**Hand-over after customer visit: hand-launched fixed-wing mapping drone**

The customer sells survey equipment to quarries, farms and land surveyors. Their crews map sites alone, often with no runway or level ground. They want an electric fixed-wing drone that one person carries, throws and recovers. They expect to take 1,500 a year.

What it must do:
- Carry their compact camera: body 92.5 x 52.5 x 21.5 mm, lens 42 mm across and 18 mm long, 8 mm off the middle. Payload is 0.135 kg with its lead. Pictures must be within 5 degrees of straight down at 11 to 16 m/s.
- Fix each picture by L1/L2 RTK. Their antenna is 32 mm across and 46 mm high, screws on an SMA socket, and must stand upright under open sky.
- Weigh 730 g at take-off, camera included.
- Fly 40 minutes on an 11.1 V pack, which suits their chargers.
- Fly at 11 to 25 m/s and bear 4 g in gusts.
- Hold its radio link to 3 km.

Handling and surroundings:
- Span at most 960 mm, so that one person can hold and throw it.
- Everything but chargers goes in one case, 600 x 500 x 300 mm inside.
- Readied and packed without tools.
- Lands on grass or gravel, hundreds of times, without breaking its propeller.
- Works up to 40 °C and bears a shower.

Cost: parts and assembly at most 500 euros, without camera, RTK receiver and antenna. Tooling should be paid back within two years.

We are a small aircraft maker with an assembly hall and an electronics bench. Like others in the trade we buy from machine shops, laminators, sheet-metal and wire shops, plastics and foam moulders, printing bureaus, die cutters, board houses and model-aircraft wholesalers.

---

**What 730 grams and a 960 mm span allow**

Camera, pack and RTK set take nearly half the mass, so the airframe has to be very light. A swept wing within the span gives about 0.24 m². At 11 m/s and 785 g, the mass as drawn, it needs a lift coefficient of 7.7 N / (74 Pa x 0.24 m²) = 0.43. I expect the stall near 9 m/s.

The wing joint's load case is 4 g. Half of 4 x 7.7 N is 15.4 N a side, acting about 0.2 m outside the root: 3.1 N m.

**No tail**

A tailed aircraft is easier to trim, but its boom is one more joint to pack and its tail one more thing to strike on gravel. I choose a flying wing with two elevons. The leading edge sweeps back 35 degrees, the trailing edge is reflexed 3.5 mm and the tip has 2 degrees of washout.

The battery lies crosswise in the nose, the autopilot behind it and the camera aft of that. By estimate the aircraft balances 206 mm behind the nose, ahead of a neutral point at 259.

The motor pushes from the tail, so the nose is free to take the landing.

**Foam, and hollow where it can be**

A glass-fibre shell would have about 0.5 m² of skin. At 0.3 mm and 1.9 g/cm³ that is 285 g before any frame. Expanded polypropylene (EPP) of 30 g/L needs 3.9 L, or 118 g, and springs back after a knock. At 1,500 a year I expect it to pay to mould it from beads by steam.

The wings are hollow between their struts, with 5 mm skins and ribs. Moulding asks for draft and open cells, so a separate spar cover closes each wing from below. Nose and belly stay solid as cushions.

Where the foam would scuff, it gets 0.5 mm polycarbonate. Nose, shoulders and leading edges are vacuum formed and the belly skid is die cut. Injection moulds for five such covers would strain the cost aim.

**Wings that come off for the case**

A one-piece wing of 960 mm is longer than the case's inner diagonal, 837 mm. So each wing slides off on two parallel carbon struts, 6 mm outside and 4 inside, with 49 mm in the body's receiving tubes. If one strut took the whole 3.1 N m, it would see 3,100 / 17 mm³ = 180 MPa, where carbon tube stands some 600.

The receiving tubes cannot bear on foam alone. An 8 mm tube, 50 long, under 2.2 N m presses with up to 6 x 2,200 / (50² x 8) = 0.66 MPa, several times what this foam stands. They are bonded into two moulded bars of glass-filled nylon, the centre frame and the rear joiner, which carry the load from wing to wing. Two carbon strips tie the bars together. I estimate 27 MPa in the front bar at 4 g.

Tubes, bars and strips are bonded in a jig, and the finished frame floats in the foam with 0.5 mm of play, so the foam's shrinkage places none of them. Two nylon clips hold each wing and let go at about 10 N each.

**Elevons without a plug at the wing**

Servos in the wings would need a connector at each root, mated at every packing. Mine sit in the body, on the hinge lines. Each horn has two pins that enter a coupler on the elevon as the wing slides home.

At 25 m/s an elevon of 0.022 m² and 57 mm chord needs about 0.006 N m per degree, with a hinge-moment coefficient of 0.012 per degree. Trim at 5 degrees takes 0.03 N m against the servo's lasting 0.06; full travel of 25 degrees takes 0.15 against its peak of 0.18. That peak puts 180 / 10.3 = 17.5 N on each pin.

Foam alone would twist by tens of degrees under this torque. A 5 mm carbon tube with a torsional stiffness of 0.6 N m² runs 400 mm along the elevon. At lasting torque the mean twist is 0.06 x 0.4 / (3 x 0.6) rad, or 0.8 degrees.

Pin hinges would load the foam at points. A polyester film 22 mm wide on top and a cloth tape in the groove below spread the load over 376 mm, and each spares the other from peeling.

**A propeller that gives way**

The 178 mm propeller reaches 42 mm below the belly, so it will meet the ground. A folding propeller needs hinges and a special hub. I hold a plain one on a turned aluminium adapter with two rubber bands, and it tips aside. In flight its thrust presses it on its seat.

With a power coefficient of 0.055 it takes about 85 W at 11,500 rpm, or 0.07 N m. That is the motor's rating; its peak is 0.1. The motor's own two ball bearings carry the propeller. Its glass-filled nylon mount has a long tongue, keyed between the body halves, that spreads a knock.

**Looking straight down from a nose-up body**

By estimate the body flies 12 degrees nose-up at 11 m/s, 9 at 13 and about 6 at 16. Camera and ground sensor are therefore seated 9 degrees aft of the body's vertical. The foam cannot hold the RTK antenna's socket, so a moulded deck plate does. Square to the deck, the antenna would lean back 9 degrees at 13 m/s, so its seat tilts 9 degrees forward. It clears the airspeed probe by some 5 mm.

**Bought parts, wires and rain**

Motor, servos, 20 A controller, modem, receiver and carbon are catalogue parts. The pack is 2.15 Ah, 23.9 Wh and 160 g. Its plug is the only switch. The autopilot's firmware, which the model doesn't contain yet, must keep the propeller still until it senses that the aircraft has left the hand: a push forward, then 0.3 s with neither push nor braking. Thrown at 8 m/s, it is by then 2.4 m away. Test throws must show that a throw held back never starts the motor, and that after a true one thrust builds before the aircraft sinks to the ground.

Leads run in foam channels beside the camera, with loops of slack where a unit must lift out. No wire crosses a wing joint. Rain at the camera hatch's front seam runs along a gutter into the channels, and four 4 mm drains let it out.

**Building and servicing**

1. Glue the autopilot's tray into the lower body and screw the board on it.
2. Bond the frame with its servos in the jig and set it in.
3. Add motor and harness, and glue on the upper body.
4. Fit controller and ground sensor through their openings, then the covers.
5. Build up the deck lid on the bench, plug it in and screw it down.
6. Bond struts, clips and elevons to the wings in a matching jig.

Battery and camera lie under magnetic hatches. The controller comes out under the motor fairing, and the servos with the wings off.

**Check against the brief**

- Span 960 mm: met. It is 954 as drawn, and the foam's shrinkage scatters by 0.5%, some 4 mm over both wings, so up to 958. With each wing 2 mm longer it could reach 962.
- Take-off mass 730 g: missed, 785 g, and at least 853 with the pack below. I know no cheap way to lose that much: can the customer accept it?
- 40 minutes: missed in practice. 23.9 Wh at a mean of 36 W lasts 39.8 minutes, to a flat pack. A 20% reserve takes 24 / 0.8 = 30 Wh, and the heavier aircraft draws (853 / 785)^1.5 = 1.13 times the power. So the pack must grow to 34 Wh, about 68 g more on an aircraft already overweight, and its bay and the balance be reworked.
- 11.1 V: met, by three cells of 3.7 V.
- 11 to 25 m/s: missed at 40 °C, otherwise to be tested. At 11,500 rpm the propeller's pitch gives only 24 m/s, so top speed relies on the motor speeding up as it unloads. Whether thrust then still matches drag must be worked out; if not, the propeller needs more pitch. I also estimate that roll control reverses at 27.5 m/s at 40 °C, only 10% above the limit. Light aircraft keep 20%, here 30 m/s: the wing must become (30 / 27.5)² = 1.19 times as stiff in torsion, which adds some mass. Whether thicker skins or denser foam give that, and how much they weigh, has to be worked out. A first wing must be twisted on the bench before 25 m/s is released for hot days.
- 4 g: joint sized for it. At 853 g one strut alone would see 196 MPa and the front bar 29, where glass-filled nylon, moist and at 40 °C, stands about 90, or half that at a weld line. Both bear it; the foam wing is to be tested.
- Camera and antenna: both fit, with 0.3 mm of play round the camera's body and a 33.5 mm seat for the antenna. The lens is drawn narrowing from 42 to 29 mm toward its tip; if the customer's stays 42 mm wide, its 45 mm opening must grow. By the estimated angles the antenna stands upright at 13 m/s, and within 3 degrees of it from 11 to 16, or 4 with the larger pack. No part of the aircraft then rises above its top, so its sky is open. RTK fix of each picture: to be tested. Pictures within 5 degrees: to be tested; the estimate is 3, and 4 with the larger pack, which takes a degree more nose-up at 11 m/s.
- Radio link to 3 km: to be tested.
- Case: met for the aircraft; the radio's ground end isn't drawn, and must be chosen to fit the room left. Two wings of 67 mm height and the body with its whip, 107, stack to 241 of the 300 mm. Each wing with struts lies within 540 x 420, inside 600 x 500.
- No tools: met. Wings, hatches, propeller and antenna are worked by hand.
- Landings: to be tested.
- 40 °C and a shower: to be tested; the body drains but isn't sealed, so its circuit boards must be lacquered.
- Cost and payback of tooling: not costed; quotes for parts and moulds must settle both. Formed covers, moulded foam and catalogue carbon serve it.

Other trade-offs: the stability margin of 20% is large, because the bays fix where the heavy items lie. The antenna behind the airspeed probe biases its reading, which must be calibrated in flight. Several small mouldings keep sharp inside corners, even at the roots of the horns' pins; these must be rounded before tools are cut. The deck plate may show a slight sink round its antenna seat.

To the customer: the model that follows has neither the larger pack nor the stiffer wing yet. Both must be settled before moulds are ordered. The test throws and the stiffer wing hold up its release.

design.py (build123d, millimetres) builds the pieces and their assembly, and ends with product, the parts list, where each made piece names the folder of its shop programs. Part 1 of 4:

FILE: design.py
import functools
import math

from build123d import *

# x runs to the right wing, y forward from the nose, z up from the belly. A station is a distance aft of the nose.


def sin(angle):
    return math.sin(math.radians(angle))


def cos(angle):
    return math.cos(math.radians(angle))


def tan(angle):
    return math.tan(math.radians(angle))


# ---- Body
EPP_DENSITY = 30  # g/L of all foam pieces
CREST = 28  # height of the body's widest line
SPLIT = 36  # height of the joint between the body's halves, and of the struts
FOAM_DRAFT = 1.5
DRAFT = 1
FINE_DRAFT = 0.6
SHUT_OFF_DRAFT = 3.5  # where a mould's halves shut on each other
GLUE = 0.05  # bond line in round seats
VESTIGE = 0.7  # room for what is left of a moulding's gate
# station, half width, belly, top, fullness of the top
POD = [(0, 3, 26, 30, 2), (1, 9, 24, 32.5, 2), (4, 17.5, 21, 37, 2), (10, 28.5, 17.5, 42.5, 2.1), (20, 43, 13.5, 47.5, 2.2), (38, 59, 7, 54, 2.3),
       (56, 66.5, 3, 58.5, 2.4), (76, 72, 0.5, 62.5, 2.5), (100, 76.5, -1, 66, 2.7), (122, 77.5, -2, 67.5, 2.8), (156, 75, -2.5, 67.5, 2.8),
       (190, 74.5, -2.5, 67, 2.8), (230, 79, -2.5, 66, 2.7), (262, 83, -1.5, 64, 2.6), (290, 81, 2.5, 61.5, 2.6), (320, 73.5, 10, 57, 2.6), (360, 58, 21, 50, 2.6)]
ROOT = [(72.5, 142), (70.5, 175), (71.5, 200), (76, 230), (80.5, 262), (78, 286)]  # x and station of the wing root
TAIL_HALF, TAIL = 22.5, 355
KEY, KEY_FLOOR = [(60, 60), (64, 78), (64, 113), (105, 134), (105, 38)], 29
SKID_W, SKID_FRONT, SKID_REAR, SKID_T, SKID_R = 88, 110, 274, 0.5, 22
BODY_PRINT_D, BODY_PRINT_DEPTH = 6, 0.3  # round prints of the mould's steam nozzles; x and station on either side
FLANK_PRINTS = [(65, 138), (64.5, 160), (64.5, 182), (66, 204), (67.5, 226), (69, 248), (69, 270)]
HATCH_PRINTS = [(21, 50), (21, 72), (32, 61), (32, 83), (43, 72)]

# ---- Wing
SWEEP, HINGE_SWEEP = 35, 28
LEAD_X, LEAD_STATION = 175, 169  # a point of the straight leading edge
HINGE_X, HINGE_STATION, HINGE_Z = 66, 318, 39  # the hinge line lies in the upper skin
ELEVON_CHORD = 58
ELEVON_TRAVEL = 25
SEAM, SEAM_DEPTH = -108, 20  # place of the shoulder seam along the leading edge, and its length
SLIT_X = 441  # where the winglet begins


def lead(x):
    return LEAD_STATION + (x - LEAD_X) * tan(SWEEP)


def hinge_station(x):
    return HINGE_STATION + (x - HINGE_X) * tan(HINGE_SWEEP)


def trail(x):
    return hinge_station(x) + ELEVON_CHORD / cos(HINGE_SWEEP)


# x, z, cant, stations of the leading and trailing edge, thickness, droop of the leading edge; the droop gives the tip 2 degrees of washout
WING = [(54, HINGE_Z, 0, 33, trail(54), 23, 11.5), (62, HINGE_Z, 0, 45, trail(62), 23.5, 11.5), (72, HINGE_Z, 0, 65, trail(72), 24, 11.5),
        (82, HINGE_Z, 0, 83, trail(82), 24, 11.5), (93, HINGE_Z, 0, 99, trail(93), 24, 11), (117, HINGE_Z, 0, 124, trail(117), 24, 10.5),
        (141, HINGE_Z, 0, 144, trail(141), 24, 10), (175, HINGE_Z, 0, lead(175), trail(175), 23.5, 9.5), (300, HINGE_Z, 0, lead(300), trail(300), 21, 10),
        (420, HINGE_Z, 0, lead(420), trail(420), 18, 13), (440, HINGE_Z, 3, 355, 580, 17, 13), (448.5, 40.5, 22, 368, 580.5, 16, 12),
        (456, 46.5, 46, 388, 581, 14.5, 10), (461.5, 57.5, 66, 413, 582, 13, 7.5), (465.5, 72.5, 80, 439, 583.5, 11.5, 6.5), (469.5, 88.5, 90, 463, 585, 10, 6)]  # a span of 954 leaves room for the scatter of the foam's shrinkage
WING_SECTIONS = [0, 8, 17, 28, 40, 54, 70, 88, 108, 130, 154, 180, 206, 232, 258, 282, 304, 324, 342, 357, 369, 379, 387, 394, 401, 408, 416, 424, 432, 440]
# share of the chord, half thickness as a share of the thickness, share of the droop
FOIL = [(0.003, 0.085, 0.97), (0.015, 0.18, 0.9), (0.05, 0.31, 0.75), (0.12, 0.43, 0.57), (0.27, 0.5, 0.42), (0.45, 0.45, 0.37), (0.6, 0.36, 0.37)]
HINGE_TOP, HINGE_BOTTOM, TRAIL_HALF, WINGLET_SAG = 0.3, -9.7, 1.6, 1.5  # skin above and below the hinge line; half the trailing edge; the mean line's sag there on the winglet
# The aircraft balances at station 206, ahead of its neutral point at 259. Reflex and washout trim it at 13 m/s with the elevons neutral and the body 9 degrees nose-up;
# 11 m/s takes 4 degrees of up elevon at 12, and 25 m/s takes 5 down at 3.5.
REFLEX = 3.5  # height of the trailing edge above the hinge line
FILM_T, FILM_W, FILM_FROM, FILM_TO = 0.1, 22, 42, 418
TAPE_T, TAPE_FLANK = 0.15, 7  # a cloth tape lines the groove under the film, so that each of the two is loaded in shear where the other would peel
HINGE_GAP, GROOVE_ANGLE, LAND_RAMP = 1.2, 25, 12
LAND = -FILM_T / 2  # height of the flats that the film is glued on
ELEVON_CORNER, ELEVON_TIP_R = 97, 5
SLIT_FRONT, SLIT_REAR = 2, 3.6
TIP_LAND, TIP_LEAN = 1, 12  # going down, the swept elevon swings its underside toward the winglet, so its tip leans inboard below a land
PRINT_D, PRINT_DEPTH, PRINT_PITCH, PRINT_COUNT = 5, 0.15, 20, 16  # round prints of the mould's steam nozzles
PRINT_ROWS = [(100, -17), (110, -33), (120, -49)]  # u and v of each row's first print on the elevon
WING_PRINT_D, WING_PRINT_PITCH = 7, 24
WING_PRINT_ROWS = [(-72, 22, 17), (-60, 42, 17), (264, 62, 4), (300, 82, 3), (336, 102, 2)]  # each row's first print, along and behind the leading edge, and their number
STIFFENER_D, STIFFENER_BORE, STIFFENER_FROM, STIFFENER_L, STIFFENER_V, STIFFENER_Z = 5, 4, 10.5, 400, -7, -5.6  # a torque tube, bonded into the coupler

# ---- Yellow covers
COVER_T = 0.5
EDGE_DEPTH = 6.5  # how far the edge covers reach behind the straight leading edge
NOSE_TILT, NOSE_STATION, NOSE_Z = 14, 40, 40.5  # the nose cover's upper edge rises forward from its rear corner
SHOULDER_FRONT, SHOULDER_LOW, SHOULDER_HIGH, SEAM_GAP = -168, 19, 42.5, 0.5

# ---- Wing joint: v is measured forward of the hinge line, u outward along it
STRUT_D, STRUT_BORE, TUBE_D, TUBE_BORE, TUBE_L = 6, 4, 8, 6.1, 50
FRONT_V, FRONT_U, FRONT_STRUT_L = 140, -122, 300
REAR_V, REAR_U, REAR_STRUT_L = 33, -58, 380  # the rear strut backs the hinge as far out as the foam covers it, so that the elevon doesn't twist the wing at speed
STRUT_END_PLAY, SPAR_COVER_W, SPAR_COVER_RIM, SPAR_GLUE = 1, 16, 5, 0.2
SPAR_COVER_TIP_X, SPAR_COVER_TIP_V = 430, 120  # the spar cover ends short of the winglet's bend
# Between the struts the wing is hollow, in cells between ribs. Skins, ribs and the solid nose and tail make a closed box.
SKIN_T, RIB_T, RIB_FIRST, RIB_PITCH, RIB_COUNT, CELL_R, CELL_RIM = 5, 5, 47.5, 65, 5, 3, 8
CELL_ROOT = [(20, 70), (-8, 70), (-50, 132)]  # u and v: the first cell leaves a root rib, and the clips' beds
BREATHER_V, BREATHER_W, BREATHER_DEPTH = 100, 4, 2  # a groove through the ribs to the root, so that the cells don't swell as the aircraft climbs
CLIPS = [(-83, 162), (-20, 58)]  # u and v of each catch's mouth
CLIP_T, CLIP_HALF, PRONG_W, PRONG_ROOT, BARB, CLIP_TIP, CLIP_PLAY = 2.5, 3.3, 1.8, 7, 0.7, -10, 0.3
ANCHOR_FROM, ANCHOR_TO, ANCHOR_HALF, ANCHOR_SLOT, ANCHOR_SLOT_AT = 14, 34, 6, (12, 6), 25
CATCH_L, CATCH_HALF, CATCH_WALL, CATCH_LIP, CATCH_PLAY = 14, 6.8, 1.5, 4.5, 0.1
SLEEVE_L, SLEEVE_BANDS, BAR_W, FRAME_T = 36, 4, 11.6, 1.6  # each tube lies in a sleeve whose bands close over and under it in turn
RAIL_X, RAIL_FLANGE_X, RAIL_FRONT, RAIL_REAR = 47.8, 52.5, 101, 187.5  # the rails lead the swept struts' pitching moment into the bay's walls
TIE_X, TIE_W, TIE_T, TIE_FRONT, TIE_L, TIE_LAP, PAD_W = 64.5, 4, 1, 168, 76, 12, 6  # a carbon strip on either side ties the rear joiner to the centre frame
ROOT_R, CORNER_R = FRAME_T / 2, 1  # the frame's inside corners: where a wall stands on a web, and between two walls
FRAME_PLAY = 0.5  # the frame floats in its glue: the foam's shrinkage scatters by 0.5%, or 0.5 at the frame's ends
SEAT_PLAY = 0.8  # at their mouths the seats of bars and rails are wider, and clear the fillets

# ---- Hatches and deck
HATCH_GAP, NOTCH_R = 0.4, 9.5
BATTERY_HATCH = [(0, 25.5), (34, 30.5), (50, 41), (59, 62), (61, 94)]  # x and station
CAMERA_HATCH = [(58, 174), (62, 255)]
HATCHES = {"battery": BATTERY_HATCH, "deck": [BATTERY_HATCH[-1], CAMERA_HATCH[0]], "camera": CAMERA_HATCH}
BATTERY_LEDGE, DECK_LEDGE = 42, 46
LEDGES = {"battery": BATTERY_LEDGE, "deck": DECK_LEDGE, "camera": DECK_LEDGE}
UNDERCUT, UNDERCUT_LIP = 3, 4  # the camera hatch's rear face is relieved under a lip, so that it tips out of its recess
GRIP_W, GRIP_DEPTH, GRIP_Z = 30, 5, 60  # from its notch a fingertip hooks under the battery hatch's lip, and lifts it with 12 N
NOTCH_Z = {"battery": 64, "camera": 65.5}  # height of the middle of each notch's round end
# The lid laps under the camera hatch. Rain that enters the seam runs along a cambered gutter to either side, and falls into the cable channels
LAP_L, LAP_CROWN, LAP_CAMBER, GUTTER_W, GUTTER_DEPTH = 9, 61, 9.5, 4, 2
LABEL_D, LABEL_DEPTH, LABEL_STATIONS = 21, 0.6, {"battery": 58, "camera": 216}  # round seats for the hatches' labels
SMALL_MAGNET, LARGE_MAGNET = (5, 2), (8, 3)  # diameter and height; on a strike they hold 5 N and 8 N, and a pair of large ones 14 N
STRIKE_D, STRIKE_T, STRIKE_INSET = 10, 0.5, 1.5  # the covers carry flat steel strikes, and so need no walls round a seat
CUP_X, CUP_STATION, CUP_D, CUP_FLOOR = 56.7, 86, 7, 1.2  # beside the battery the ledge is narrow, and the magnets stand in cups of the centre frame
# size, x and station of the magnets on either side; those in foam have 5 of it round them
MAGNETS = {"battery": [(SMALL_MAGNET, 42, 47), (SMALL_MAGNET, CUP_X, CUP_STATION)], "deck": [(LARGE_MAGNET, 56.1, 104)], "camera": [(SMALL_MAGNET, 54.6, 199.2), (SMALL_MAGNET, 55, 245.6)]}
# x and station of the cell that lightens each hatch on either side; its rim and a middle rib hold battery or camera down
HATCH_CELLS = {"battery": [(6, 39), (28, 42), (31, 56), (45, 60), (45, 83), (6, 83)], "camera": [(6, 201), (35, 201), (35, 242), (6, 242)]}
LID_ROOM, LID_CEILING = [(16, 101.5), (21, 98.5), (41, 98.5), (41, 171)], 54  # x and station
DECK_FRAME_W, DECK_FRAME_RIM, LUG_W = 92.6, 3.3, 6.6
DECK_FRAME_Z = DECK_LEDGE - FRAME_T
PLATE_W, PLATE_L, PLATE_STATION, PLATE_R, PLATE_T = 114, 43, 139.5, 4, 1.1
GNSS_X, GNSS_STATION, SEAT_D, SEAT_Z, WELL_D = 37.5, 138.5, 33.5, 71, 15
SEAT_T, SEAT_R, COLLAR_D, COLLAR_H = 1.6, PLATE_T / 2, 12, 1.8
GNSS_D, GNSS_TOP_D, GNSS_H = 32, 28.5, 46
SMA_D, SMA_PITCH, SMA_AF, SMA_L, SMA_NUT_T = 6.35, 0.706, 8, 11.4, 1.6  # SMA: 1/4-36 UNS
SMA_BORE, SMA_PLANE, SMA_PLAY = 4.6, 1.9, 0.3  # SMA: the plug's sleeve butts 1.9 inside the jack's mouth; the antenna then still clears its seat
GNSS_PLANE = SMA_L - SMA_PLANE - SEAT_T - SMA_PLAY  # that plane, above the antenna's base
WHIP_X, WHIP_STATION, WHIP_D, WHIP_SEAT, WHIP_H = -37, 108, 6, 64, 43
PROBE_X, PROBE_STATION, PROBE_L, PROBE_T, PROBE_SEAT, PROBE_H = 29.5, 107, 18.5, 4.4, 64, 28  # the antenna behind it biases the reading, which is calibrated against GNSS in flight
PROBE_FOOT_T, PROBE_FOOT_H, DUCT_PITCH, DUCT_D, SOCKET_DEPTH, PORT_D = 6.2, 10, 5.5, 2, 8, 1.2
HOSE_D, HOSE_BORE, HOSE_GRIP, HOSE_BEND = 4, 2, 5.5, 12
NIPPLE_D, NIPPLE_BORE, NIPPLE_L = 2.5, 1.9, 14

# ---- Bays and what they hold
BAY_PLAY = 0.3
BATTERY_SIZE, BATTERY_STATION, BATTERY_HEADROOM = (105, 34, 22.5), 73, 2  # a used pack swells
BATTERY_FLOOR = BATTERY_LEDGE - BATTERY_HEADROOM - BATTERY_SIZE[2]
RIBBON_W, RIBBON_T, RIBBON_TAB = 15, 0.25, 32
PLUG_BAY_W, PLUG_BAY_FRONT = 68, 35
PLUG_X, PLUG_STATION, PLUG_W, PLUG_H, PLUG_PITCH, PLUG_L, SOCKET_L = -3, 43, 10.2, 5.2, 5, 13.5, 7  # XT30
BALANCE_SIZE, BALANCE_AT = (12.3, 7.5, 4.1), (26.8, -43)  # JST XH, 4 ways
SERVICE_X, SERVICE_STATION, SERVICE_GROOVE = -30, 45, 3.6
BAY_W, BAY_FRONT, BAY_REAR, BAY_FLOOR, BAY_SILL = 94, 97.5, 188, 12.5, 32  # the autopilot comes out aft, over the sill
CAMERA_SIZE, CAMERA_STATION, CAMERA_HEADROOM, LENS_X, LENS_D, LENS_HOLE = (92.5, 52.5, 21.5), 222, 1, 8, 42, 45
CAMERA_FLOOR, CAMERA_PORT = DECK_LEDGE - CAMERA_HEADROOM - CAMERA_SIZE[2], (5, 8)
CAMERA_TILT, CAMERA_PAD_W = 9, 80  # camera and ground sensor look aft by the body's angle in cruise, and so straight down
FINGER_FRONT, FINGER_REAR = 207, 238
CHANNEL_X, CHANNEL_W, CHANNEL_FLOOR, CHANNEL_TURN, POWER_X, POWER_W = 55, 8, BAY_FLOOR, 252.3, -19.5, 10.6
SPLICE_D, SPLICE_L, FUSE_D, FUSE_L, FUSE_X, FUSE_STATION, BULLET_D, BULLET_L = 4.2, 8, 3, 10, -11, 103, 3.6, 13
POWER_D, CORE_D, LEAD_D, COAX_D = 2.3, 1, 1.4, 1.13  # 18 AWG silicone wire, 26 AWG core, jacketed signal lead, micro coax
AIR_SLOT_W = 12
TAIL_BAY_W, TAIL_BAY_FRONT, TAIL_BAY_REAR, TAIL_BAY_FLOOR, TAIL_BAY_CEILING = 46, 253, 296, 16, 46
# The ground sensor lies in a seat under the camera. Its lens is off the board's middle, so that it fits one way only.
SENSOR_X, SENSOR_DEPTH, SENSOR_BOARD, SENSOR_PLAY, SENSOR_GROOVE = -30.5, 7, (20, 26, 1.2), 0.15, 4
SENSOR_LENS_Y, SENSOR_LENS_D, SENSOR_LENS_L, SENSOR_HOLE, SENSOR_PORT = 2, 12, 13, 15, (0, 7, 3.2)
ESC_SIZE, ESC_STATION, ESC_INLET, ESC_OUTLET, ESC_SIGNAL = (18, 24, 7), 322, 2.2, 7, 6.5  # it lies on the motor mount, and lifts straight out of the well under the fairing
INLINE_SIZE, INLINE_PITCH, INLINE_LEAD = (4, 6.5, 11), 1.25, 5  # Molex PicoBlade, wire to wire, mated: one on a short lead at the controller and at each servo
BOARD_W, BOARD_L, BOARD_T, BOARD_STATION, BOARD_HOLES, BOARD_HOLE_D, BOARD_R = 86, 64, 1.2, 142, (78, 56), 2.2, 3
TRAY_T, TRAY_POST_H, TRAY_RIM, POST_D, PILOT_D, PILOT_DEPTH = 1.2, 7, 9, 4.6, 1.6, 5.4
TRAY_W, TRAY_L, TRAY_R, TRAY_PLAY = BOARD_W + 2, BOARD_L + 2, BOARD_R + 1, 0.2
TRAY_Z = BAY_FLOOR - 2.5  # a moulded seat places the tray, and clocks the inertial unit within 0.3 degrees; it is also the bay's sump
DRAIN_D, DRAINS = 4, [(20, 163.5), (30, CHANNEL_TURN)]  # x and station on either side: in the tray's windows, and where the channels are lowest in flight
BOARD_Z = TRAY_Z + TRAY_POST_H
BOARD_TOP = BOARD_Z + BOARD_T
CARD_SIZE, CARD_STATION, CARD_HOLES = (70, 47.5, 1.6), 147, (63, 40.5)
CARD_Z = DECK_FRAME_Z - CARD_SIZE[2]
CARD_PORT, CARD_PORT_H, CARD_COAX, CARD_PARTS_H = (-20, -18), 4.2, (31, 6.5), 3.5
MODEM_AT, MODEM_COAX = (-23, 11), -13  # on the autopilot
AIRSPEED_BOARD, AIRSPEED_PORTS, AIRSPEED_H, BARB_L, AIRSPEED_LEAD_X, AIRSPEED_STATION = (26, 15, 1.2), (1.4, 3.2), 11.2, 4, -10, 109.5
# JST GH, PH and SH: pitch; the header's length beyond its pins, its depth and height; the plug's length beyond the pins, its thickness, and its ends' heights when mated
SERIES = {"GH": (1.25, 4.5, 4.25, 4.2, 2.5, 2.9, 1.6, 7.3), "PH": (2, 6, 5, 6.6, 3.8, 3.4, 1.8, 8.6), "SH": (1, 3, 2.9, 4.2, 2, 1.9, 1.3, 6.3)}
# the autopilot's keyed headers: series, ways, place on the board, turn. Each takes its own plug only, but for the two servos', which have one pin-out
SOCKETS = {"battery": ("PH", 2, (1.5, 27.8), 0), "usb": ("SH", 5, (13, 28.4), 0), "airspeed": ("GH", 4, (24.8, 20), 0), "lamp": ("SH", 4, (35.6, 20), 0),
           "receiver": ("GH", 6, (-38.2, -18), 90), "left servo": ("GH", 3, (-28.5, -27.9), 180), "camera": ("GH", 5, (-17.6, -27.9), 180),
           "ground": ("GH", 7, (2.4, -27.9), 180), "controller": ("GH", 2, (16, -27.9), 180), "right servo": ("GH", 3, (27, -27.9), 180)}

# ---- Elevon drive
SERVO_L, SERVO_W, SERVO_EARS, SERVO_EAR_T, SERVO_HOLES, SERVO_UP, SERVO_DOWN, SERVO_AXIS = 22.8, 12.2, 32.3, 2.5, 27.8, 6.8, 15.9, 6.1
SERVO_BOSS_D, SERVO_BOSS_H, SERVO_GEAR_D, SPLINE_D, SPLINE_H, SPLINE_TEETH = 11.6, 4, 5.6, 4.8, 3, 21
SERVO_MID, SERVO_LEAD_V = SERVO_AXIS - SERVO_L / 2, -3
SPLINE_TOP = SERVO_UP + SERVO_BOSS_H + SPLINE_H
CRADLE_L, CRADLE_W, CRADLE_T, CRADLE_DEPTH, CRADLE_WALL = 34, 15.6, 1.6, 7.5, 1.2
EYE_W, EYE_WALL, EYE_SLIDE = TUBE_D + 2 * GLUE, 1.4, 2 * (HINGE_Z - SPLIT)  # the cradle's eye on the rear tube is a slot: one end serves the right side, the other the left
HORN_FACE, HORN_T, HORN_FRONT, HORN_REAR, HORN_R = -1.2, 1.8, 14, -10, 4.4  # u of the horn's outer face; v of its ends
HORN_SINK, HORN_FLOOR, HUB_D, HUB_L = 1.7, 1.5, 8, 2.6
BODY_FACE = HORN_FACE - HORN_T - 0.6
# v and length of the horn's pins: the long one finds its slot from 20 degrees off, and leads the other in
PINS, PIN_D, PIN_TIP_D, PIN_POINT = [(-4.5, 7.5), (5.8, 5.5)], 2.6, 1, 2
SLOT_PLAY, SLOT_SLIDE, SLOT_MOUTH, SLOT_WALL = 0.06, 0.8, 0.8, 1.4
WEB_BACK, WEB_T, WEB_HALF, PAD_TO = -0.8, 1.8, 2.9, 10  # u of the coupler's root
PADDLE, PADDLE_T = [(1.5, 9), (13, 8), (26.5, 3), (40.5, -12.5), (46.5, -32)], 1.6  # u and v
KEEL_FROM, KEEL_TO, KEEL_WALL, KEEL_CORE = 8.7, 23, 1.3, (4.6, 1.4)  # the torque tube's sleeve under the paddle
BOSS_FROM, BOSS_R, BOSS_Z, RIB_H = 2.5, 2.4, 2, 1.2

# ---- Propeller drive
MOTOR_STATION, MOTOR_Z = 356, 47
MOTOR_D, MOTOR_H, MOTOR_BASE_D, MOTOR_BASE_T, STATOR_D, STATOR_H, SHAFT_D = 27, 20, 26, 3.5, 22, 8, 3
MOTOR_HOLES = [(r * cos(a), r * sin(a)) for r, a in ((8, 45), (9.5, 135), (8, 225), (9.5, 315))]  # M3 on 16 x 19
MOTOR_TUBE_D, MOTOR_TUBE_H, BEARING_D, BEARING_W = 9, 16.5, 7, 3
WALL_R, WALL_T, TONGUE_T, GUSSET_X, GUSSET_T = 15, 2.5, 2.4, 14, 1.8
TONGUE = [(15.4, MOTOR_STATION), (15.4, 350), (32, 334), (32, 320), (15.4, TAIL_BAY_REAR)]  # x and station; it is keyed and glued between the body's halves
FAIRING_Z, FAIRING_TILT, FAIRING_T = 47.5, 9.5, 1.2
FAIRING_MAGNET_AT, FAIRING_PEG, BOSS_WALL = 56, 2, 1  # the magnet's boss stands in a socket, so that the fairing can't slide aft
WELL = [(12, 309), (15.8, 323), (15.8, MOTOR_STATION + 3)]  # x and station; with the fairing off, the controller comes out and a hex key reaches the motor's screws
FAIRING = [(0, 22.6, 16.5), (12, 21.3, 14.6), (25, 19.4, 12.4), (40, 16.3, 9.8), (53, 12.2, 7.3), (61, 8.3, 5.3), (65, 5, 3.6), (66.5, 2.4, 2.2)]  # length, half width, height
ADAPTER_D, ADAPTER_L, ADAPTER_GAP, SPIGOT_D, SPIGOT_L, ADAPTER_SCREW_AT, ADAPTER_SCREW_D, ADAPTER_SCREW_L = 12, 7.5, 0.5, 6, 3, 3.5, 2.5, 8
ADAPTER_BREAK, SPIGOT_PLAY, ADAPTER_SCREW_PITCH = 0.3, 0.1, 0.45
SPIGOT_LAND, SPIGOT_TIP_D = 0.9, 4.8  # a short land centres the propeller, and the cone lets it tip aside on landing
PROP_SEAT = MOTOR_H + ADAPTER_GAP + ADAPTER_L
PROP_D, PROP_PITCH, PROP_HUB_D, PROP_HUB_T, BAND_D = 178, 127, 12.5, 7.5, 1.5
BLADE = [(5, 7, 3.6), (12, 8, 3), (22, 13, 2.4), (36, 18.5, 2), (50, 19.5, 1.7), (65, 16.5, 1.4), (78, 11, 1.1), (PROP_D / 2, 4.5, 0.8)]  # radius, chord, thickness

# ---- Frames
HINGE = Plane((HINGE_X, -HINGE_STATION, HINGE_Z), x_dir=(cos(HINGE_SWEEP), -sin(HINGE_SWEEP), 0), z_dir=(0, 0, 1))
EDGE = Plane((LEAD_X - EDGE_DEPTH * sin(SWEEP), -LEAD_STATION - EDGE_DEPTH * cos(SWEEP), CREST), x_dir=(cos(SWEEP), -sin(SWEEP), 0), z_dir=(sin(SWEEP), cos(SWEEP), 0))
NOSE = Plane((0, -NOSE_STATION, NOSE_Z), x_dir=(-1, 0, 0), z_dir=(0, cos(NOSE_TILT), sin(NOSE_TILT)))
MOTOR = Plane((0, -MOTOR_STATION, MOTOR_Z), x_dir=(1, 0, 0), z_dir=(0, -1, 0))
HOOD = Plane((0, -TAIL + 1, FAIRING_Z), x_dir=(1, 0, 0), z_dir=(0, -sin(FAIRING_TILT), cos(FAIRING_TILT)))
CAMERA = Plane((0, -CAMERA_STATION, CAMERA_FLOOR), x_dir=(1, 0, 0), z_dir=(0, sin(CAMERA_TILT), cos(CAMERA_TILT)))
SENSOR = Plane(CAMERA.from_local_coords((SENSOR_X, 0, -SENSOR_DEPTH)), x_dir=CAMERA.x_dir, z_dir=CAMERA.z_dir)
ANTENNA = Plane((GNSS_X, -GNSS_STATION, SEAT_Z), x_dir=CAMERA.x_dir, z_dir=CAMERA.z_dir)  # the GNSS antenna's seat; it stands upright in cruise
OUTWARD, FORWARD = HINGE.x_dir, HINGE.y_dir


def on_hinge(u, v, z=HINGE_Z):
    """The point u outward along the right hinge line and v forward of it, at height z."""
    return HINGE.from_local_coords((u, v, z - HINGE_Z))


def plan(u, v):
    return tuple(on_hinge(u, v))[:2]


def along_hinge(u, v, z):
    """A frame whose z axis points outward along the hinge line, and whose x axis points aft."""
    return Plane(on_hinge(u, v, z), x_dir=-FORWARD, z_dir=OUTWARD)


def flipped(point):
    return Vector(-point.X, point.Y, point.Z)


def left(frame):
    """The matching frame on the left side."""
    return Plane(flipped(frame.origin), x_dir=flipped(frame.x_dir), z_dir=flipped(frame.z_dir))


def both(frame):
    return [frame.location, left(frame).location]


SERVO_U = HORN_FACE - HORN_SINK - HORN_FLOOR - SPLINE_TOP
SERVO = along_hinge(SERVO_U, 0, HINGE_Z)
EYE_L = SERVO_U - REAR_U - SLEEVE_L  # the eye butts on the end of the rear joiner's sleeve
CLIP_FRAMES = [Plane(on_hinge(u, v, SPLIT), x_dir=OUTWARD, z_dir=(0, 0, 1)) for u, v in CLIPS]
FRONT_TUBE, REAR_TUBE = along_hinge(FRONT_U, FRONT_V, SPLIT), along_hinge(REAR_U, REAR_V, SPLIT)
ELEVON_SLOPE = (REFLEX + TRAIL_HALF - LAND) / (ELEVON_CHORD - FILM_W / 2)


# ======== Skin
def eased(rows, steps, places):
    """Rows at the given places along steps, on curves that pass through the given rows and never overshoot them."""
    rates = [[(v - u) / h for u, v in zip(a, b)] for a, b, h in zip(rows, rows[1:], steps)]
    inner = [[3 * (g + h) / ((2 * h + g) / p + (h + 2 * g) / q) if p * q > 0 else 0 for p, q in zip(a, b)] for a, b, g, h in zip(rates, rates[1:], steps, steps[1:])]
    slopes, out = [rates[0], *inner, rates[-1]], []
    for s in places:
        k = 0
        while k < len(steps) - 1 and s > steps[k]:
            s, k = s - steps[k], k + 1
        t, h = s / steps[k], steps[k]
        out.append([(1 + 2 * t) * (1 - t) ** 2 * a + t * (1 - t) ** 2 * h * p + t * t * (3 - 2 * t) * b + t * t * (t - 1) * h * q
                    for a, b, p, q in zip(rows[k], rows[k + 1], slopes[k], slopes[k + 1])])
    return out


def steps_of(rows):
    return [math.hypot(b[0] - a[0], b[1] - a[1]) for a, b in zip(rows, rows[1:])]


def arch(y, half, base, high, power, lean=0.0):
    """Half a superellipse across x; its feet lean in by that share of the height."""
    points = []
    for k in range(11):
        c, s = cos(18 * k), sin(18 * k)
        r = (abs(c) ** power + abs(s) ** power) ** (-1 / power)
        points.append(((half - lean * abs(high) * r * s) * r * c, y, base + high * r * s))
    ways = [Vector(-lean * abs(high), 0, way * high) * (math.pi / 10) for way in (1, -1)]
    return Edge.make_spline(points, ways, parameters=list(range(11)), scale=False)


@functools.cache
def pod(grow=0.0):
    """The body's outer skin, grown for the covers that lie on it."""
    steps = steps_of(POD)
    rows = eased(POD, steps, [sum(steps) * (k / 27) ** 1.35 for k in range(28)])
    return Solid.make_loft([Wire([arch(grow - s, w + grow, CREST, top + grow - CREST, n), arch(grow - s, w + grow, CREST, belly - grow - CREST, min(3, 2 + s / 60))])
                            for s, w, belly, top, n in rows])


def wing_rows(shift=0.0):
    steps = steps_of(WING)
    return eased(WING, steps, [s * sum(steps) / WING_SECTIONS[-1] + shift for s in WING_SECTIONS])


def wing_point(row, station, height):
    x, z, cant = row[:3]
    return (x - height * sin(cant), -station, z + height * cos(cant))


def foil(row, grow, ahead):
    cant, front, rear, thick, droop = row[2:]
    chord = rear - front
    hinge = max(1 - ELEVON_CHORD / cos(HINGE_SWEEP) / chord, 0.7)
    level, half, tail = 1 - cant / 90, min((HINGE_TOP - HINGE_BOTTOM) / 2, 0.36 * thick), TRAIL_HALF + cant / 90
    sag, rise = -(HINGE_TOP + HINGE_BOTTOM) / 2 * level + WINGLET_SAG * (1 - level), REFLEX * level
    stations = [(f, t * thick, d * droop) for f, t, d in FOIL] + [(hinge, half, sag), ((1 + hinge) / 2, (half + tail) / 2, sag / 2 - rise / 3), (1, tail, -rise)]
    upper, lower = ([wing_point(row, front + f * chord - ahead * (1 - f) ** 40, way * (t + grow * min(1, 0.5 + 20 * f)) - d) for f, t, d in stations] for way in (1, -1))
    points = [*upper[::-1], wing_point(row, front - ahead, -droop), *lower]
    shares = [math.sqrt(f) for f in (*(f for f, _, _ in FOIL), 0.74, 0.87, 1)]
    return Wire([Edge.make_spline(points, parameters=[1 - s for s in shares[::-1]] + [1] + [1 + s for s in shares]), Edge.make_line(points[-1], points[0])])


@functools.cache
def aerofoil(grow=0.0):
    """The right wing's outer skin from inside the shoulder to the top of the winglet."""
    return Solid.make_loft([foil(row, grow, grow * math.hypot(1, (near[3] - row[3]) / 0.1)) for row, near in zip(wing_rows(), wing_rows(0.1))])


def seam_point(ahead):
    """A point of the seam between shoulder and wing, ahead of the straight leading edge."""
    return tuple(EDGE.from_local_coords((SEAM, 0, ahead + EDGE_DEPTH)))[:2]


@functools.cache
def footprint():
    """All that lies inboard of the wing roots and ahead of the tail's faces."""
    rear, coupler, corner = plan(BODY_FACE, HORN_FRONT + 1.5), plan(BODY_FACE, HORN_REAR), (TAIL_HALF, -TAIL)
    with BuildPart() as part:
        with BuildSketch(Plane.XY.offset(-10)):
            with BuildLine():
                Spline(seam_point(5 - SEAM_DEPTH), *[(x, -s) for x, s in ROOT], rear)
                Polyline(rear, coupler, corner, (0, -TAIL), (0, 10), (seam_point(40)[0], 10), seam_point(40), seam_point(5 - SEAM_DEPTH))
            make_face()
            mirror(about=Plane.YZ)
        extrude(amount=110)
    return part.part


@functools.cache
def shoulder(grow=0.0):
    """The right wing's nose where it runs into the body."""
    return aerofoil(grow) & (EDGE.location * Solid.make_box(135, 60, 110, Plane((SEAM - 120, -30, -35))))


@functools.cache
def hull():
    """The whole body as one solid, before it is split and hollowed."""
    with BuildPart() as part:
        add([pod(), shoulder(), shoulder().mirror(Plane.YZ)])
        add(footprint(), mode=Mode.INTERSECT)
        split(bisect_by=Plane.XY.offset(SKID_T))
    return part.part


# ======== Rooms in the foam
def pocket(points, start, end, radius=0.0, draft=FOAM_DRAFT, play=0.0):
    """A room on that outline from height start to height end, narrowing toward end."""
    with BuildPart() as part:
        with BuildSketch(Plane.XY.offset(start)) as outline:
            Polygon(*points, align=None)
            if play:
                offset(amount=play, kind=Kind.INTERSECTION)
            if radius:
                fillet(outline.vertices(), radius)
        face = outline.sketch.face()
        way = Vector(0, 0, math.copysign(1, end - start))
        extrude(face if face.normal_at().dot(way) > 0 else -face, amount=abs(end - start), taper=draft)
    return part.part


def box_outline(width, front, rear, x=0.0):
    return [(x - width / 2, -rear), (x + width / 2, -rear), (x + width / 2, -front), (x - width / 2, -front)]


def hinge_outline(u0, u1, v0, v1):
    return [plan(u0, v0), plan(u1, v0), plan(u1, v1), plan(u0, v1)]


def fitted(size, station, floor, start):
    """The outline at height start of a drafted bay that takes a box of that size on its floor."""
    more = BAY_PLAY + (start - floor) * tan(FOAM_DRAFT)
    return box_outline(size[0] + 2 * more, station - size[1] / 2 - more, station + size[1] / 2 + more)


def plug_bay():
    return box_outline(PLUG_BAY_W, PLUG_BAY_FRONT, BATTERY_STATION)


def across(side):
    """The closed outline of a right side, given by x and station, and of its mirror."""
    return [(x, -s) for x, s in side] + [(-x, -s) for x, s in side[::-1]]


def joiner_outline(u, v, more=0.0, sleeve=SLEEVE_L):
    """The right half of a joiner: a bar from the centre line, and a sleeve along the tube that begins at u, v."""
    half, end = BAR_W / 2 + more, u + sleeve + more
    bend = on_hinge(u - 3, v)
    front, rear = plan(u - 3 - half * tan(HINGE_SWEEP / 2), v + half), plan(u - 3 + half * tan(HINGE_SWEEP / 2), v - half)
    return [(0, bend.Y - half), rear, plan(end, v - half), plan(end, v + half), front, (0, bend.Y + half)]


def whole(half):
    """The closed outline of a right half that begins and ends on the centre line."""
    return half[1:-1] + [(-x, y) for x, y in half[-2:0:-1]]


def joiner_rooms(way):
    return [pocket(whole(joiner_outline(u, v, SEAT_PLAY)), SPLIT, SPLIT + way * BAR_W / 2, draft=SHUT_OFF_DRAFT) for u, v in ((FRONT_U, FRONT_V), (REAR_U, REAR_V))]


def catch_outline(u, v):
    return hinge_outline(u - CATCH_L, u, v - CATCH_HALF, v + CATCH_HALF)


def catch_rim(way):
    """The height of a catch's top (1) or underside (-1)."""
    return SPLIT + way * (CLIP_T / 2 + CATCH_PLAY + CATCH_WALL * (way < 0))


def front_webs():
    """The centre frame's flat webs on the right: from the sleeve forward to the catch and the magnet's cup, and aft to the tie's pad and the rail's end."""
    (u, v), end, edge = CLIPS[0], FRONT_U + SLEEVE_L, BAR_W / 2 - 0.8
    at_rail = lambda v: plan((RAIL_X - HINGE_X - v * sin(HINGE_SWEEP)) / cos(HINGE_SWEEP), v)
    back, inner, outer, toe = u - CATCH_L + 1, TIE_X - PAD_W / 2, TIE_X + PAD_W / 2, CUP_D / 2 + 0.5 - CUP_STATION
    ahead = [at_rail(FRONT_V + edge), plan(end, FRONT_V + edge), plan(end, v - CATCH_HALF + 1), plan(back, v - CATCH_HALF + 1), plan(back, v + CATCH_HALF - 1),
             (RAIL_FLANGE_X, -RAIL_FRONT - 16), (RAIL_FLANGE_X, -RAIL_FRONT - 3), (CUP_X + PAD_W / 2, -CUP_STATION - 7), (CUP_X + PAD_W / 2, toe),
             (CUP_X - PAD_W / 2, toe), (CUP_X - PAD_W / 2, -CUP_STATION - 6), (RAIL_X, -RAIL_FRONT)]
    behind = [at_rail(FRONT_V - edge), (RAIL_X, -RAIL_REAR), (RAIL_FLANGE_X, -RAIL_REAR), (RAIL_FLANGE_X, -CAMERA_HATCH[0][1]), (inner, -CAMERA_HATCH[0][1]), (inner, -TIE_FRONT - TIE_LAP),
              (outer, -TIE_FRONT - TIE_LAP), (outer, -TIE_FRONT), plan(end, FRONT_V - edge)]
    return [ahead, behind]


def rear_webs():
    """The rear joiner's flat web on the right: from the sleeve to the catch, and on to the tie's pad."""
    (u, v), end, edge, pad = CLIPS[1], REAR_U + SLEEVE_L, BAR_W / 2 - 0.8, TIE_FRONT + TIE_L - TIE_LAP
    back, inner, outer = u - CATCH_L + 1, TIE_X - PAD_W / 2, TIE_X + PAD_W / 2
    return [[plan(back - 5, REAR_V + edge), plan(end, REAR_V + edge), plan(end, v - CATCH_HALF + 1), plan(back, v - CATCH_HALF + 1), plan(back, v + CATCH_HALF - 1),
             (outer, -pad - TIE_LAP), (outer, -pad), (inner, -pad), (inner, -pad - TIE_LAP - 3), plan(back - 5, v - CATCH_HALF)]]


def tube_seat(frame, way):
    """A half-round groove from a sleeve's end out through the body's side, above (1) or below (-1) the joint."""
    radius = TUBE_D / 2 + FRAME_PLAY
    with BuildPart() as seat:
        with BuildSketch(frame.offset(SLEEVE_L - 1)):
            with BuildLine():
                arc = ThreePointArc((-radius, 0), (0, -way * radius), (radius, 0))
                Line(arc @ 1, arc @ 0)
            make_face()
        extrude(amount=2 * TUBE_L, dir=OUTWARD)
    return seat.part


def side_rooms(way):
    """The right side's seats for tubes, frame and servo, above (1) or below (-1) the joint."""
    half = SERVO_W / 2 + BAY_PLAY
    rooms = [tube_seat(frame, way) for frame in (FRONT_TUBE, REAR_TUBE)]
    rooms.append(pocket(box_outline(2 * FRAME_T, RAIL_FRONT, RAIL_REAR + POST_D / 2, RAIL_X - FRAME_T / 2), SPLIT, SPLIT + way * BAR_W / 2, draft=SHUT_OFF_DRAFT, play=SEAT_PLAY))
    if way < 0:
        pads = [box_outline(PAD_W, front, front + TIE_LAP, TIE_X - PAD_W / 2) for front in (TIE_FRONT, TIE_FRONT + TIE_L - TIE_LAP)]  # open to the channel
        rooms += [pocket(web, SPLIT, SPLIT - FRAME_T, draft=0, play=VESTIGE) for web in front_webs() + rear_webs() + pads]
    else:
        rooms.append(pocket(box_outline(TIE_W, TIE_FRONT, TIE_FRONT + TIE_L, TIE_X), SPLIT, SPLIT + TIE_T + SPAR_GLUE, play=FRAME_PLAY))
    for u, v in CLIPS:
        rooms.append(pocket(catch_outline(u, v), SPLIT, catch_rim(way), draft=SHUT_OFF_DRAFT, play=SEAT_PLAY))
        rooms.append(pocket(hinge_outline(u - 1, u + 15, v - CLIP_HALF - 1.5, v + CLIP_HALF + 1.5), SPLIT, SPLIT + way * (CLIP_T / 2 + CATCH_PLAY), draft=SHUT_OFF_DRAFT))
    front, rear, eye = -SERVO_MID + CRADLE_L / 2 + VESTIGE, -SERVO_MID - CRADLE_L / 2 - VESTIGE, EYE_W / 2 + EYE_WALL
    rooms.append(pocket(hinge_outline(SERVO_U - CRADLE_DEPTH - FRAME_PLAY, SERVO_U + SERVO_EAR_T + 2.2, rear, front), SPLIT, HINGE_Z + way * CRADLE_W / 2))
    rooms.append(pocket(hinge_outline(SERVO_U - EYE_L, SERVO_U, front - 1, REAR_V + eye), SPLIT, HINGE_Z + way * (eye + EYE_SLIDE / 2 + BAY_PLAY), play=VESTIGE))
    rooms.append(pocket(hinge_outline(SERVO_U - SERVO_DOWN, SERVO_U, -SERVO_AXIS, SERVO_L - SERVO_AXIS), SPLIT, HINGE_Z + way * half, play=FRAME_PLAY))
    rooms.append(pocket(hinge_outline(SERVO_U, 8, rear + 0.6, front - 0.2), SPLIT, HINGE_Z + way * half, draft=SHUT_OFF_DRAFT))  # the servo comes out here
    rooms.append(pocket(hinge_outline(SERVO_U - 42, SERVO_U - SERVO_DOWN + 1, SERVO_LEAD_V - 3, SERVO_LEAD_V + 7), SPLIT, HINGE_Z + way * 5))  # its lead and plug
    return rooms


def cup_room(end):
    """Round the frame's right magnet cup, and open to the battery bay."""
    return pocket(box_outline(CUP_D + 2, CUP_STATION - CUP_D / 2, CUP_STATION + CUP_D / 2, CUP_X - 1), SPLIT, end, draft=SHUT_OFF_DRAFT,
                  play=FRAME_PLAY + (BATTERY_LEDGE - SPLIT) * tan(SHUT_OFF_DRAFT))


def channel():
    """The right cable channel, from under the gutter's end round the camera to the tail bay."""
    inner, outer, front, rear, bay = CHANNEL_X - CHANNEL_W / 2, CHANNEL_X + CHANNEL_W / 2, CHANNEL_TURN - CHANNEL_W / 2 - 0.5, CHANNEL_TURN + CHANNEL_W / 2 + 0.5, TAIL_BAY_W / 2
    mouth = CAMERA_HATCH[0][1]
    corners = [(inner - 12, mouth), (inner - 12, BAY_REAR), (inner, BAY_REAR + 7), (inner, front - 5), (inner - 5, front), (bay - 12, front),
               (bay - 12, rear + 7), (bay - 2, rear + 7), (bay + 5, rear), (outer, rear), (outer, mouth)]
    return [(x, -s) for x, s in corners]


def camera_room():
    """The camera lies on a slanted floor, and leans on the front wall."""
    length = CAMERA_SIZE[1]
    with BuildPart() as room:
        add(pocket(fitted((CAMERA_SIZE[0], length + 10), CAMERA_STATION - 5, CAMERA_FLOOR, SPLIT), SPLIT, BAY_FLOOR, 2))
        split(bisect_by=CAMERA)
        split(bisect_by=Plane(CAMERA.from_local_coords((0, length / 2 + BAY_PLAY, 0)), z_dir=-CAMERA.y_dir))
    return room.part

def sensor_room():
    wide, long, thick = SENSOR_BOARD
    front, rear = -SENSOR.from_local_coords((0, long / 2, thick)).Y, -SENSOR.from_local_coords((0, -long / 2, 0)).Y
    with BuildPart() as room:
        add(pocket(box_outline(wide, front, rear, SENSOR_X), SPLIT, BAY_FLOOR, 1, play=SENSOR_PLAY + (SPLIT - SENSOR.origin.Z) * tan(FOAM_DRAFT)))
        split(bisect_by=SENSOR)
    return room.part


def belly_holes():
    """x, station and diameter of the openings for both lenses, and of the drains."""
    barrel = SENSOR.from_local_coords((0, SENSOR_LENS_Y, -SENSOR_LENS_L / 2))
    return [(LENS_X, CAMERA_STATION, LENS_HOLE), (SENSOR_X, round(-barrel.Y, 1), SENSOR_HOLE), *[(way * x, station, DRAIN_D) for x, station in DRAINS for way in (1, -1)]]


def shoulder_key():
    """At the right shoulder the joint steps down, which keys the halves and leaves no feather edge."""
    return pocket([(x, -s) for x, s in KEY], SPLIT, KEY_FLOOR, draft=SHUT_OFF_DRAFT)


def paired(rooms):
    return [*rooms, *(room.mirror(Plane.YZ) for room in rooms)]


@functools.cache
def lower_rooms():
    with BuildPart() as rooms:
        add(pocket(fitted(BATTERY_SIZE, BATTERY_STATION, BATTERY_FLOOR, SPLIT), SPLIT, BATTERY_FLOOR, 2))
        add(pocket(plug_bay(), SPLIT, BATTERY_FLOOR, 4))
        for x, width in ((POWER_X, POWER_W), (SERVICE_X, SERVICE_GROOVE)):  # grooves under the battery
            add(pocket(box_outline(width, PLUG_STATION - 1, BAY_FRONT + 5, x), SPLIT, CHANNEL_FLOOR))
        add(pocket(box_outline(RIBBON_W + 2, BATTERY_STATION - BATTERY_SIZE[1] / 2 - 1, BATTERY_STATION + BATTERY_SIZE[1] / 2 + 1.2), SPLIT, BATTERY_FLOOR - 2 * RIBBON_T))
        add(pocket(box_outline(BAY_W, BAY_FRONT, BAY_REAR), SPLIT, BAY_FLOOR, 4))
        tray = BOARD_STATION - TRAY_L / 2, BOARD_STATION + TRAY_L / 2
        add(pocket(box_outline(TRAY_W, *tray), BAY_FLOOR, TRAY_Z, TRAY_R, play=TRAY_PLAY))
        add(pocket(box_outline(TRAY_RIM - 2 * VESTIGE, *tray), BAY_FLOOR, TRAY_Z, play=VESTIGE))  # the tray's gate, at either end
        add(pocket(box_outline(BAY_W, BAY_REAR - 8, CAMERA_STATION - CAMERA_SIZE[1] / 2 + 4), SPLIT, BAY_SILL))
        add([camera_room(), sensor_room(), pocket(box_outline(SENSOR_GROOVE, BAY_REAR - 2, CAMERA_STATION - SENSOR_BOARD[1] / 2 + 2.5, SENSOR_X), SPLIT, BAY_FLOOR)])
        add(paired([pocket(box_outline(2 * CHANNEL_W, FINGER_FRONT, CHANNEL_TURN, CHANNEL_X - CHANNEL_W / 2 - 1), SPLIT, CAMERA_FLOOR)]))  # camera plug and fingers
        add(pocket(box_outline(TAIL_BAY_W, TAIL_BAY_FRONT, TAIL_BAY_REAR), SPLIT, TAIL_BAY_FLOOR, 4))
        add(pocket(box_outline(AIR_SLOT_W, CAMERA_STATION, TAIL_BAY_FRONT + 3, LENS_X), SPLIT, TAIL_BAY_FLOOR))  # air from the lens well cools the motor controller
        add([*joiner_rooms(-1), pocket(box_outline(2 * CHANNEL_X - 26, CAMERA_STATION, TAIL_BAY_FRONT + 9), SPLIT, SPLIT - BAR_W / 2)])
        add(pocket(across(TONGUE), SPLIT, SPLIT - TONGUE_T, play=BAY_PLAY))
        add(paired([*side_rooms(-1), cup_room(SPLIT - FRAME_T), pocket(channel(), SPLIT, CHANNEL_FLOOR), shoulder_key()]))
        for x, station, d in belly_holes():
            with BuildSketch(Plane.XY):
                with Locations((x, -station)):
                    Circle(d / 2)
            extrude(amount=SPLIT, taper=-DRAFT)
    return rooms.part


def hatch_room(name, gap=0.0):
    """The recess of a hatch or of the deck lid, or its own outline if it is smaller by gap."""
    with BuildPart() as part:
        with BuildSketch(Plane.XY.offset(LEDGES[name])):
            if name == "battery":
                side = [(x - gap * min(1, x / 50), -s - gap * (1 - x / 61)) for x, s in BATTERY_HATCH[:-1]] + [(BATTERY_HATCH[-1][0] - gap, gap - BATTERY_HATCH[-1][1])]
                with BuildLine():
                    front = Spline(*[(-x, y) for x, y in side[:0:-1]], *side)
                    Line(front @ 1, front @ 0)
                make_face()
            else:
                (near, front), (far, rear) = HATCHES[name]
                Polygon(*across([(far - gap, rear - gap), (near - gap, front + gap)]), align=None)
        extrude(amount=30, dir=(0, 0, 1))
    return part.part


def magnets(*names):
    """The size of each magnet under those covers, and the middle of its top face."""
    return [(size, (way * x, -station, LEDGES[name])) for name in names for size, x, station in MAGNETS[name] for way in (1, -1)]


def magnet_seats(cups):
    """Those in the centre frame's cups, or those in foam."""
    return [Solid.make_cylinder(size[0] / 2 + GLUE, size[1], Plane(at, z_dir=(0, 0, -1))) for size, at in magnets(*HATCHES) if (at[1] == -CUP_STATION) == cups]


def strikes(*names):
    """The frame of each strike under those covers; its x axis points outboard."""
    return [Plane((x - math.copysign(STRIKE_INSET, x), y, z), x_dir=(x, 0, 0), z_dir=(0, 0, 1)) for _, (x, y, z) in magnets(*names)]


def strike_seats(name):
    """As deep as a strike, and open to the cover's edge."""
    with BuildPart() as seats:
        for frame in strikes(name):
            with BuildSketch(frame):
                SlotCenterPoint((STRIKE_D, 0), (0, 0), STRIKE_D + 2 * SPAR_GLUE)
            extrude(amount=STRIKE_T, taper=SHUT_OFF_DRAFT)
    return list(seats.solids())


def finger_notch(name):
    with BuildPart() as notch:
        with BuildSketch(Plane.YZ.shift_origin((0, 0.3 - HATCHES[name][-1][1], NOTCH_Z[name]))):
            with BuildLine():
                Polyline((NOTCH_R, 0), (NOTCH_R + 5 * tan(FOAM_DRAFT), 5), (0, 5), (0, -NOTCH_R))
                RadiusArc((NOTCH_R, 0), (0, -NOTCH_R), NOTCH_R)
            make_face()
        revolve(axis=Axis((0, 0.3 - HATCHES[name][-1][1], 0), (0, 0, 1)))
    return notch.part


def lap(half, front, rear, rise=0.0):
    """A cambered bar across the deck, from the ledge up, between two stations."""
    crown = LAP_CROWN + rise
    eaves = crown - LAP_CAMBER * (half / CAMERA_HATCH[0][0]) ** 2
    with BuildPart() as bar:
        with BuildSketch(Plane.XZ.offset(front)):
            with BuildLine():
                Polyline((half, eaves), (half, DECK_LEDGE), (-half, DECK_LEDGE), (-half, eaves))
                ThreePointArc((-half, eaves), (0, crown), (half, eaves))
            make_face()
        extrude(amount=rear - front, dir=(0, -1, 0))
    return bar.part


def over_camera(width, play, way):
    """The wedge between the camera hatch's underside and the slanted camera's headroom: a hollow over its rear (1), or a pad over its front (-1)."""
    top = CAMERA.offset(CAMERA_SIZE[2] + CAMERA_HEADROOM)
    edge = top.from_local_coords((0, -way * (CAMERA_SIZE[1] / 2 + play), 0))
    rise = edge.Z - DECK_LEDGE
    with BuildPart() as wedge:
        with BuildSketch(Plane.YZ):
            Polygon((edge.Y, edge.Z), (edge.Y - rise * tan(CAMERA_TILT), DECK_LEDGE), (edge.Y + rise / tan(CAMERA_TILT), DECK_LEDGE), align=None)
        extrude(amount=width / 2, both=True)
    return wedge.part


def finger_pocket():
    """Beside the camera, out to where the hatch's recess is narrowest."""
    (near, front), (far, rear) = CAMERA_HATCH
    inner, wall = CAMERA_SIZE[0] / 2 - 3, near + (far - near) * (FINGER_FRONT - front) / (rear - front) - 0.1
    return pocket(box_outline(wall - inner, FINGER_FRONT, FINGER_REAR, (wall + inner) / 2), DECK_LEDGE, SPLIT)


@functools.cache
def upper_rooms():
    """The rooms that open downward."""
    with BuildPart() as rooms:
        add(pocket(box_outline(TAIL_BAY_W, TAIL_BAY_FRONT + 8, TAIL_BAY_REAR), SPLIT, TAIL_BAY_CEILING, 4))
        add(joiner_rooms(1))
        add(pocket(box_outline(2 * WELL[1][0], TAIL_BAY_REAR - 4, WELL[1][1] + 3), SPLIT, TAIL_BAY_CEILING, draft=SHUT_OFF_DRAFT))  # motor controller and cooling air
        add(paired([*side_rooms(1), cup_room(BATTERY_LEDGE)]))
    return rooms.part


@functools.cache
def deck_rooms():
    """The rooms that open upward."""
    with BuildPart() as rooms:
        add([*(hatch_room(name) for name in HATCHES), *magnet_seats(cups=False), finger_notch("camera")])
        add(pocket(fitted(BATTERY_SIZE, BATTERY_STATION, BATTERY_FLOOR, BATTERY_LEDGE), BATTERY_LEDGE, SPLIT, 2))
        add(pocket(plug_bay(), BATTERY_LEDGE, SPLIT, 4))
        add(pocket(box_outline(BAY_W, BAY_FRONT, CAMERA_STATION), DECK_LEDGE, SPLIT, 4))
        add(pocket(box_outline(2 * CAMERA_HATCH[0][0] - 0.2, CAMERA_HATCH[0][1], RAIL_REAR + LUG_W / 2 + VESTIGE), DECK_LEDGE, SPLIT))  # the gutter's outfalls, and the deck frame's lugs
        add(pocket(fitted(CAMERA_SIZE, CAMERA_STATION, CAMERA_FLOOR, DECK_LEDGE), DECK_LEDGE, SPLIT, 2))
        add(paired([finger_pocket()]))
        with BuildSketch(HOOD):  # seat of the motor fairing
            with BuildLine():
                side = [(w + 0.2, s + 0.2 * s / FAIRING[-1][0]) for s, w, _ in FAIRING]
                edge = Spline(*[(-x, y) for x, y in side], *side[::-1])
                Polyline(edge @ 1, (side[0][0], -6), (-side[0][0], -6), edge @ 0)
            make_face()
        extrude(amount=20, dir=(0, 0, 1))
        for depth, radius in ((FAIRING_PEG, LARGE_MAGNET[0] / 2 + BOSS_WALL + 0.2), (FAIRING_PEG + LARGE_MAGNET[1], LARGE_MAGNET[0] / 2 + GLUE)):
            with BuildSketch(HOOD.offset(-depth)):
                with Locations((0, FAIRING_MAGNET_AT)):
                    Circle(radius)
            extrude(amount=8, dir=(0, 0, 1))
        add(pocket(across(WELL[::-1]), 56, SPLIT))
    return rooms.part


# ======== Foam pieces
def make_lower_body():
    with BuildPart() as body:
        with Locations((0, 0, SPLIT)):
            Box(300, 800, 50, align=(Align.CENTER, Align.CENTER, Align.MAX))
        add(lower_rooms(), mode=Mode.SUBTRACT)
        add(hull(), mode=Mode.INTERSECT)
    return body.part


def make_upper_body():
    with BuildPart() as body:
        with Locations((0, 0, SPLIT)):
            Box(300, 800, 50, align=(Align.CENTER, Align.CENTER, Align.MIN))
        add(paired([shoulder_key()]))
        add([upper_rooms(), deck_rooms()], mode=Mode.SUBTRACT)
        add(hull(), mode=Mode.INTERSECT)
        add(nozzle_prints(FLANK_PRINTS), mode=Mode.SUBTRACT)
    return body.part


def spot(skin, x, y, d, depth):
    """A flat round seat in the top of a curved skin."""
    point, normal = max(skin.find_intersection_points(Axis((x, y, 0), (0, 0, 1))), key=lambda hit: hit[0].Z)
    return Solid.make_cylinder(d / 2, depth + 1, Plane(point - normal * depth, z_dir=normal))


def either_side(places):
    """x and y of places given by x and station, and of their mirrors."""
    return [(way * x, -station) for x, station in places for way in (1, -1)]


def nozzle_prints(places):
    return [spot(pod(), x, y, BODY_PRINT_D, BODY_PRINT_DEPTH) for x, y in either_side(places)]


def lid_screws():
    return [(way * RAIL_X, -RAIL_REAR) for way in (1, -1)]


def hatch_hollows(name):
    """What is hollowed from below in a hatch or in the deck lid."""
    hollows, rear = strike_seats(name), HATCHES[name][-1][1] - HATCH_GAP
    if name == "battery":
        hollows.append(pocket(box_outline(GRIP_W, rear - GRIP_DEPTH, rear + GRIP_DEPTH), BATTERY_LEDGE, GRIP_Z, 3, draft=SHUT_OFF_DRAFT, play=0.6))
    if name == "deck":
        hollows.append(pocket(across(LID_ROOM[::-1]), DECK_LEDGE, LID_CEILING, 3))
    if name == "camera":
        half, front = CAMERA_HATCH[0]
        hollows.append(pod().translate((0, 0, -UNDERCUT_LIP)) & pocket(box_outline(200, rear - UNDERCUT, rear + 40), DECK_LEDGE, DECK_LEDGE + 25, draft=SHUT_OFF_DRAFT, play=0.5))
        flanks = pocket(box_outline(2 * half + 4, front - 2, front + LAP_L + HATCH_GAP), DECK_LEDGE, LAP_CROWN + 1, draft=SHUT_OFF_DRAFT, play=1)
        hollows += [lap(half + 4, front - 4, front + LAP_L + 2, HATCH_GAP) & flanks, over_camera(CAMERA_SIZE[0] + 2 * BAY_PLAY, BAY_PLAY, 1)]
        hollows += [pocket(box_outline(LUG_W, front + LAP_L, LUG_W / 2 - y, x), DECK_LEDGE, DECK_LEDGE + 2.2) for x, y in lid_screws()]
    return hollows


def hatch_cells(name):
    """Their ceilings follow the skin."""
    cell = pocket([(x, -s) for x, s in HATCH_CELLS[name][::-1]], LEDGES[name] - 5, LEDGES[name] + 25, CELL_R)
    return paired([cell & pod().translate((0, 0, -SKIN_T - LABEL_DEPTH))])


def hatch(name):
    with BuildPart() as lid:
        add(pod())
        add(hatch_room(name, HATCH_GAP), mode=Mode.INTERSECT)
        add(hatch_hollows(name), mode=Mode.SUBTRACT)
        if name in LABEL_STATIONS:
            add(spot(pod(), 0, -LABEL_STATIONS[name], LABEL_D, LABEL_DEPTH), mode=Mode.SUBTRACT)
    return lid.part


def make_battery_hatch():
    with BuildPart() as lid:
        add(hatch("battery"))
        add([*hatch_cells("battery"), *nozzle_prints(HATCH_PRINTS)], mode=Mode.SUBTRACT)
    return lid.part


def make_camera_hatch():
    with BuildPart() as lid:
        add([hatch("camera"), over_camera(CAMERA_PAD_W, -3, -1)])
        add(hatch_cells("camera"), mode=Mode.SUBTRACT)
    return lid.part
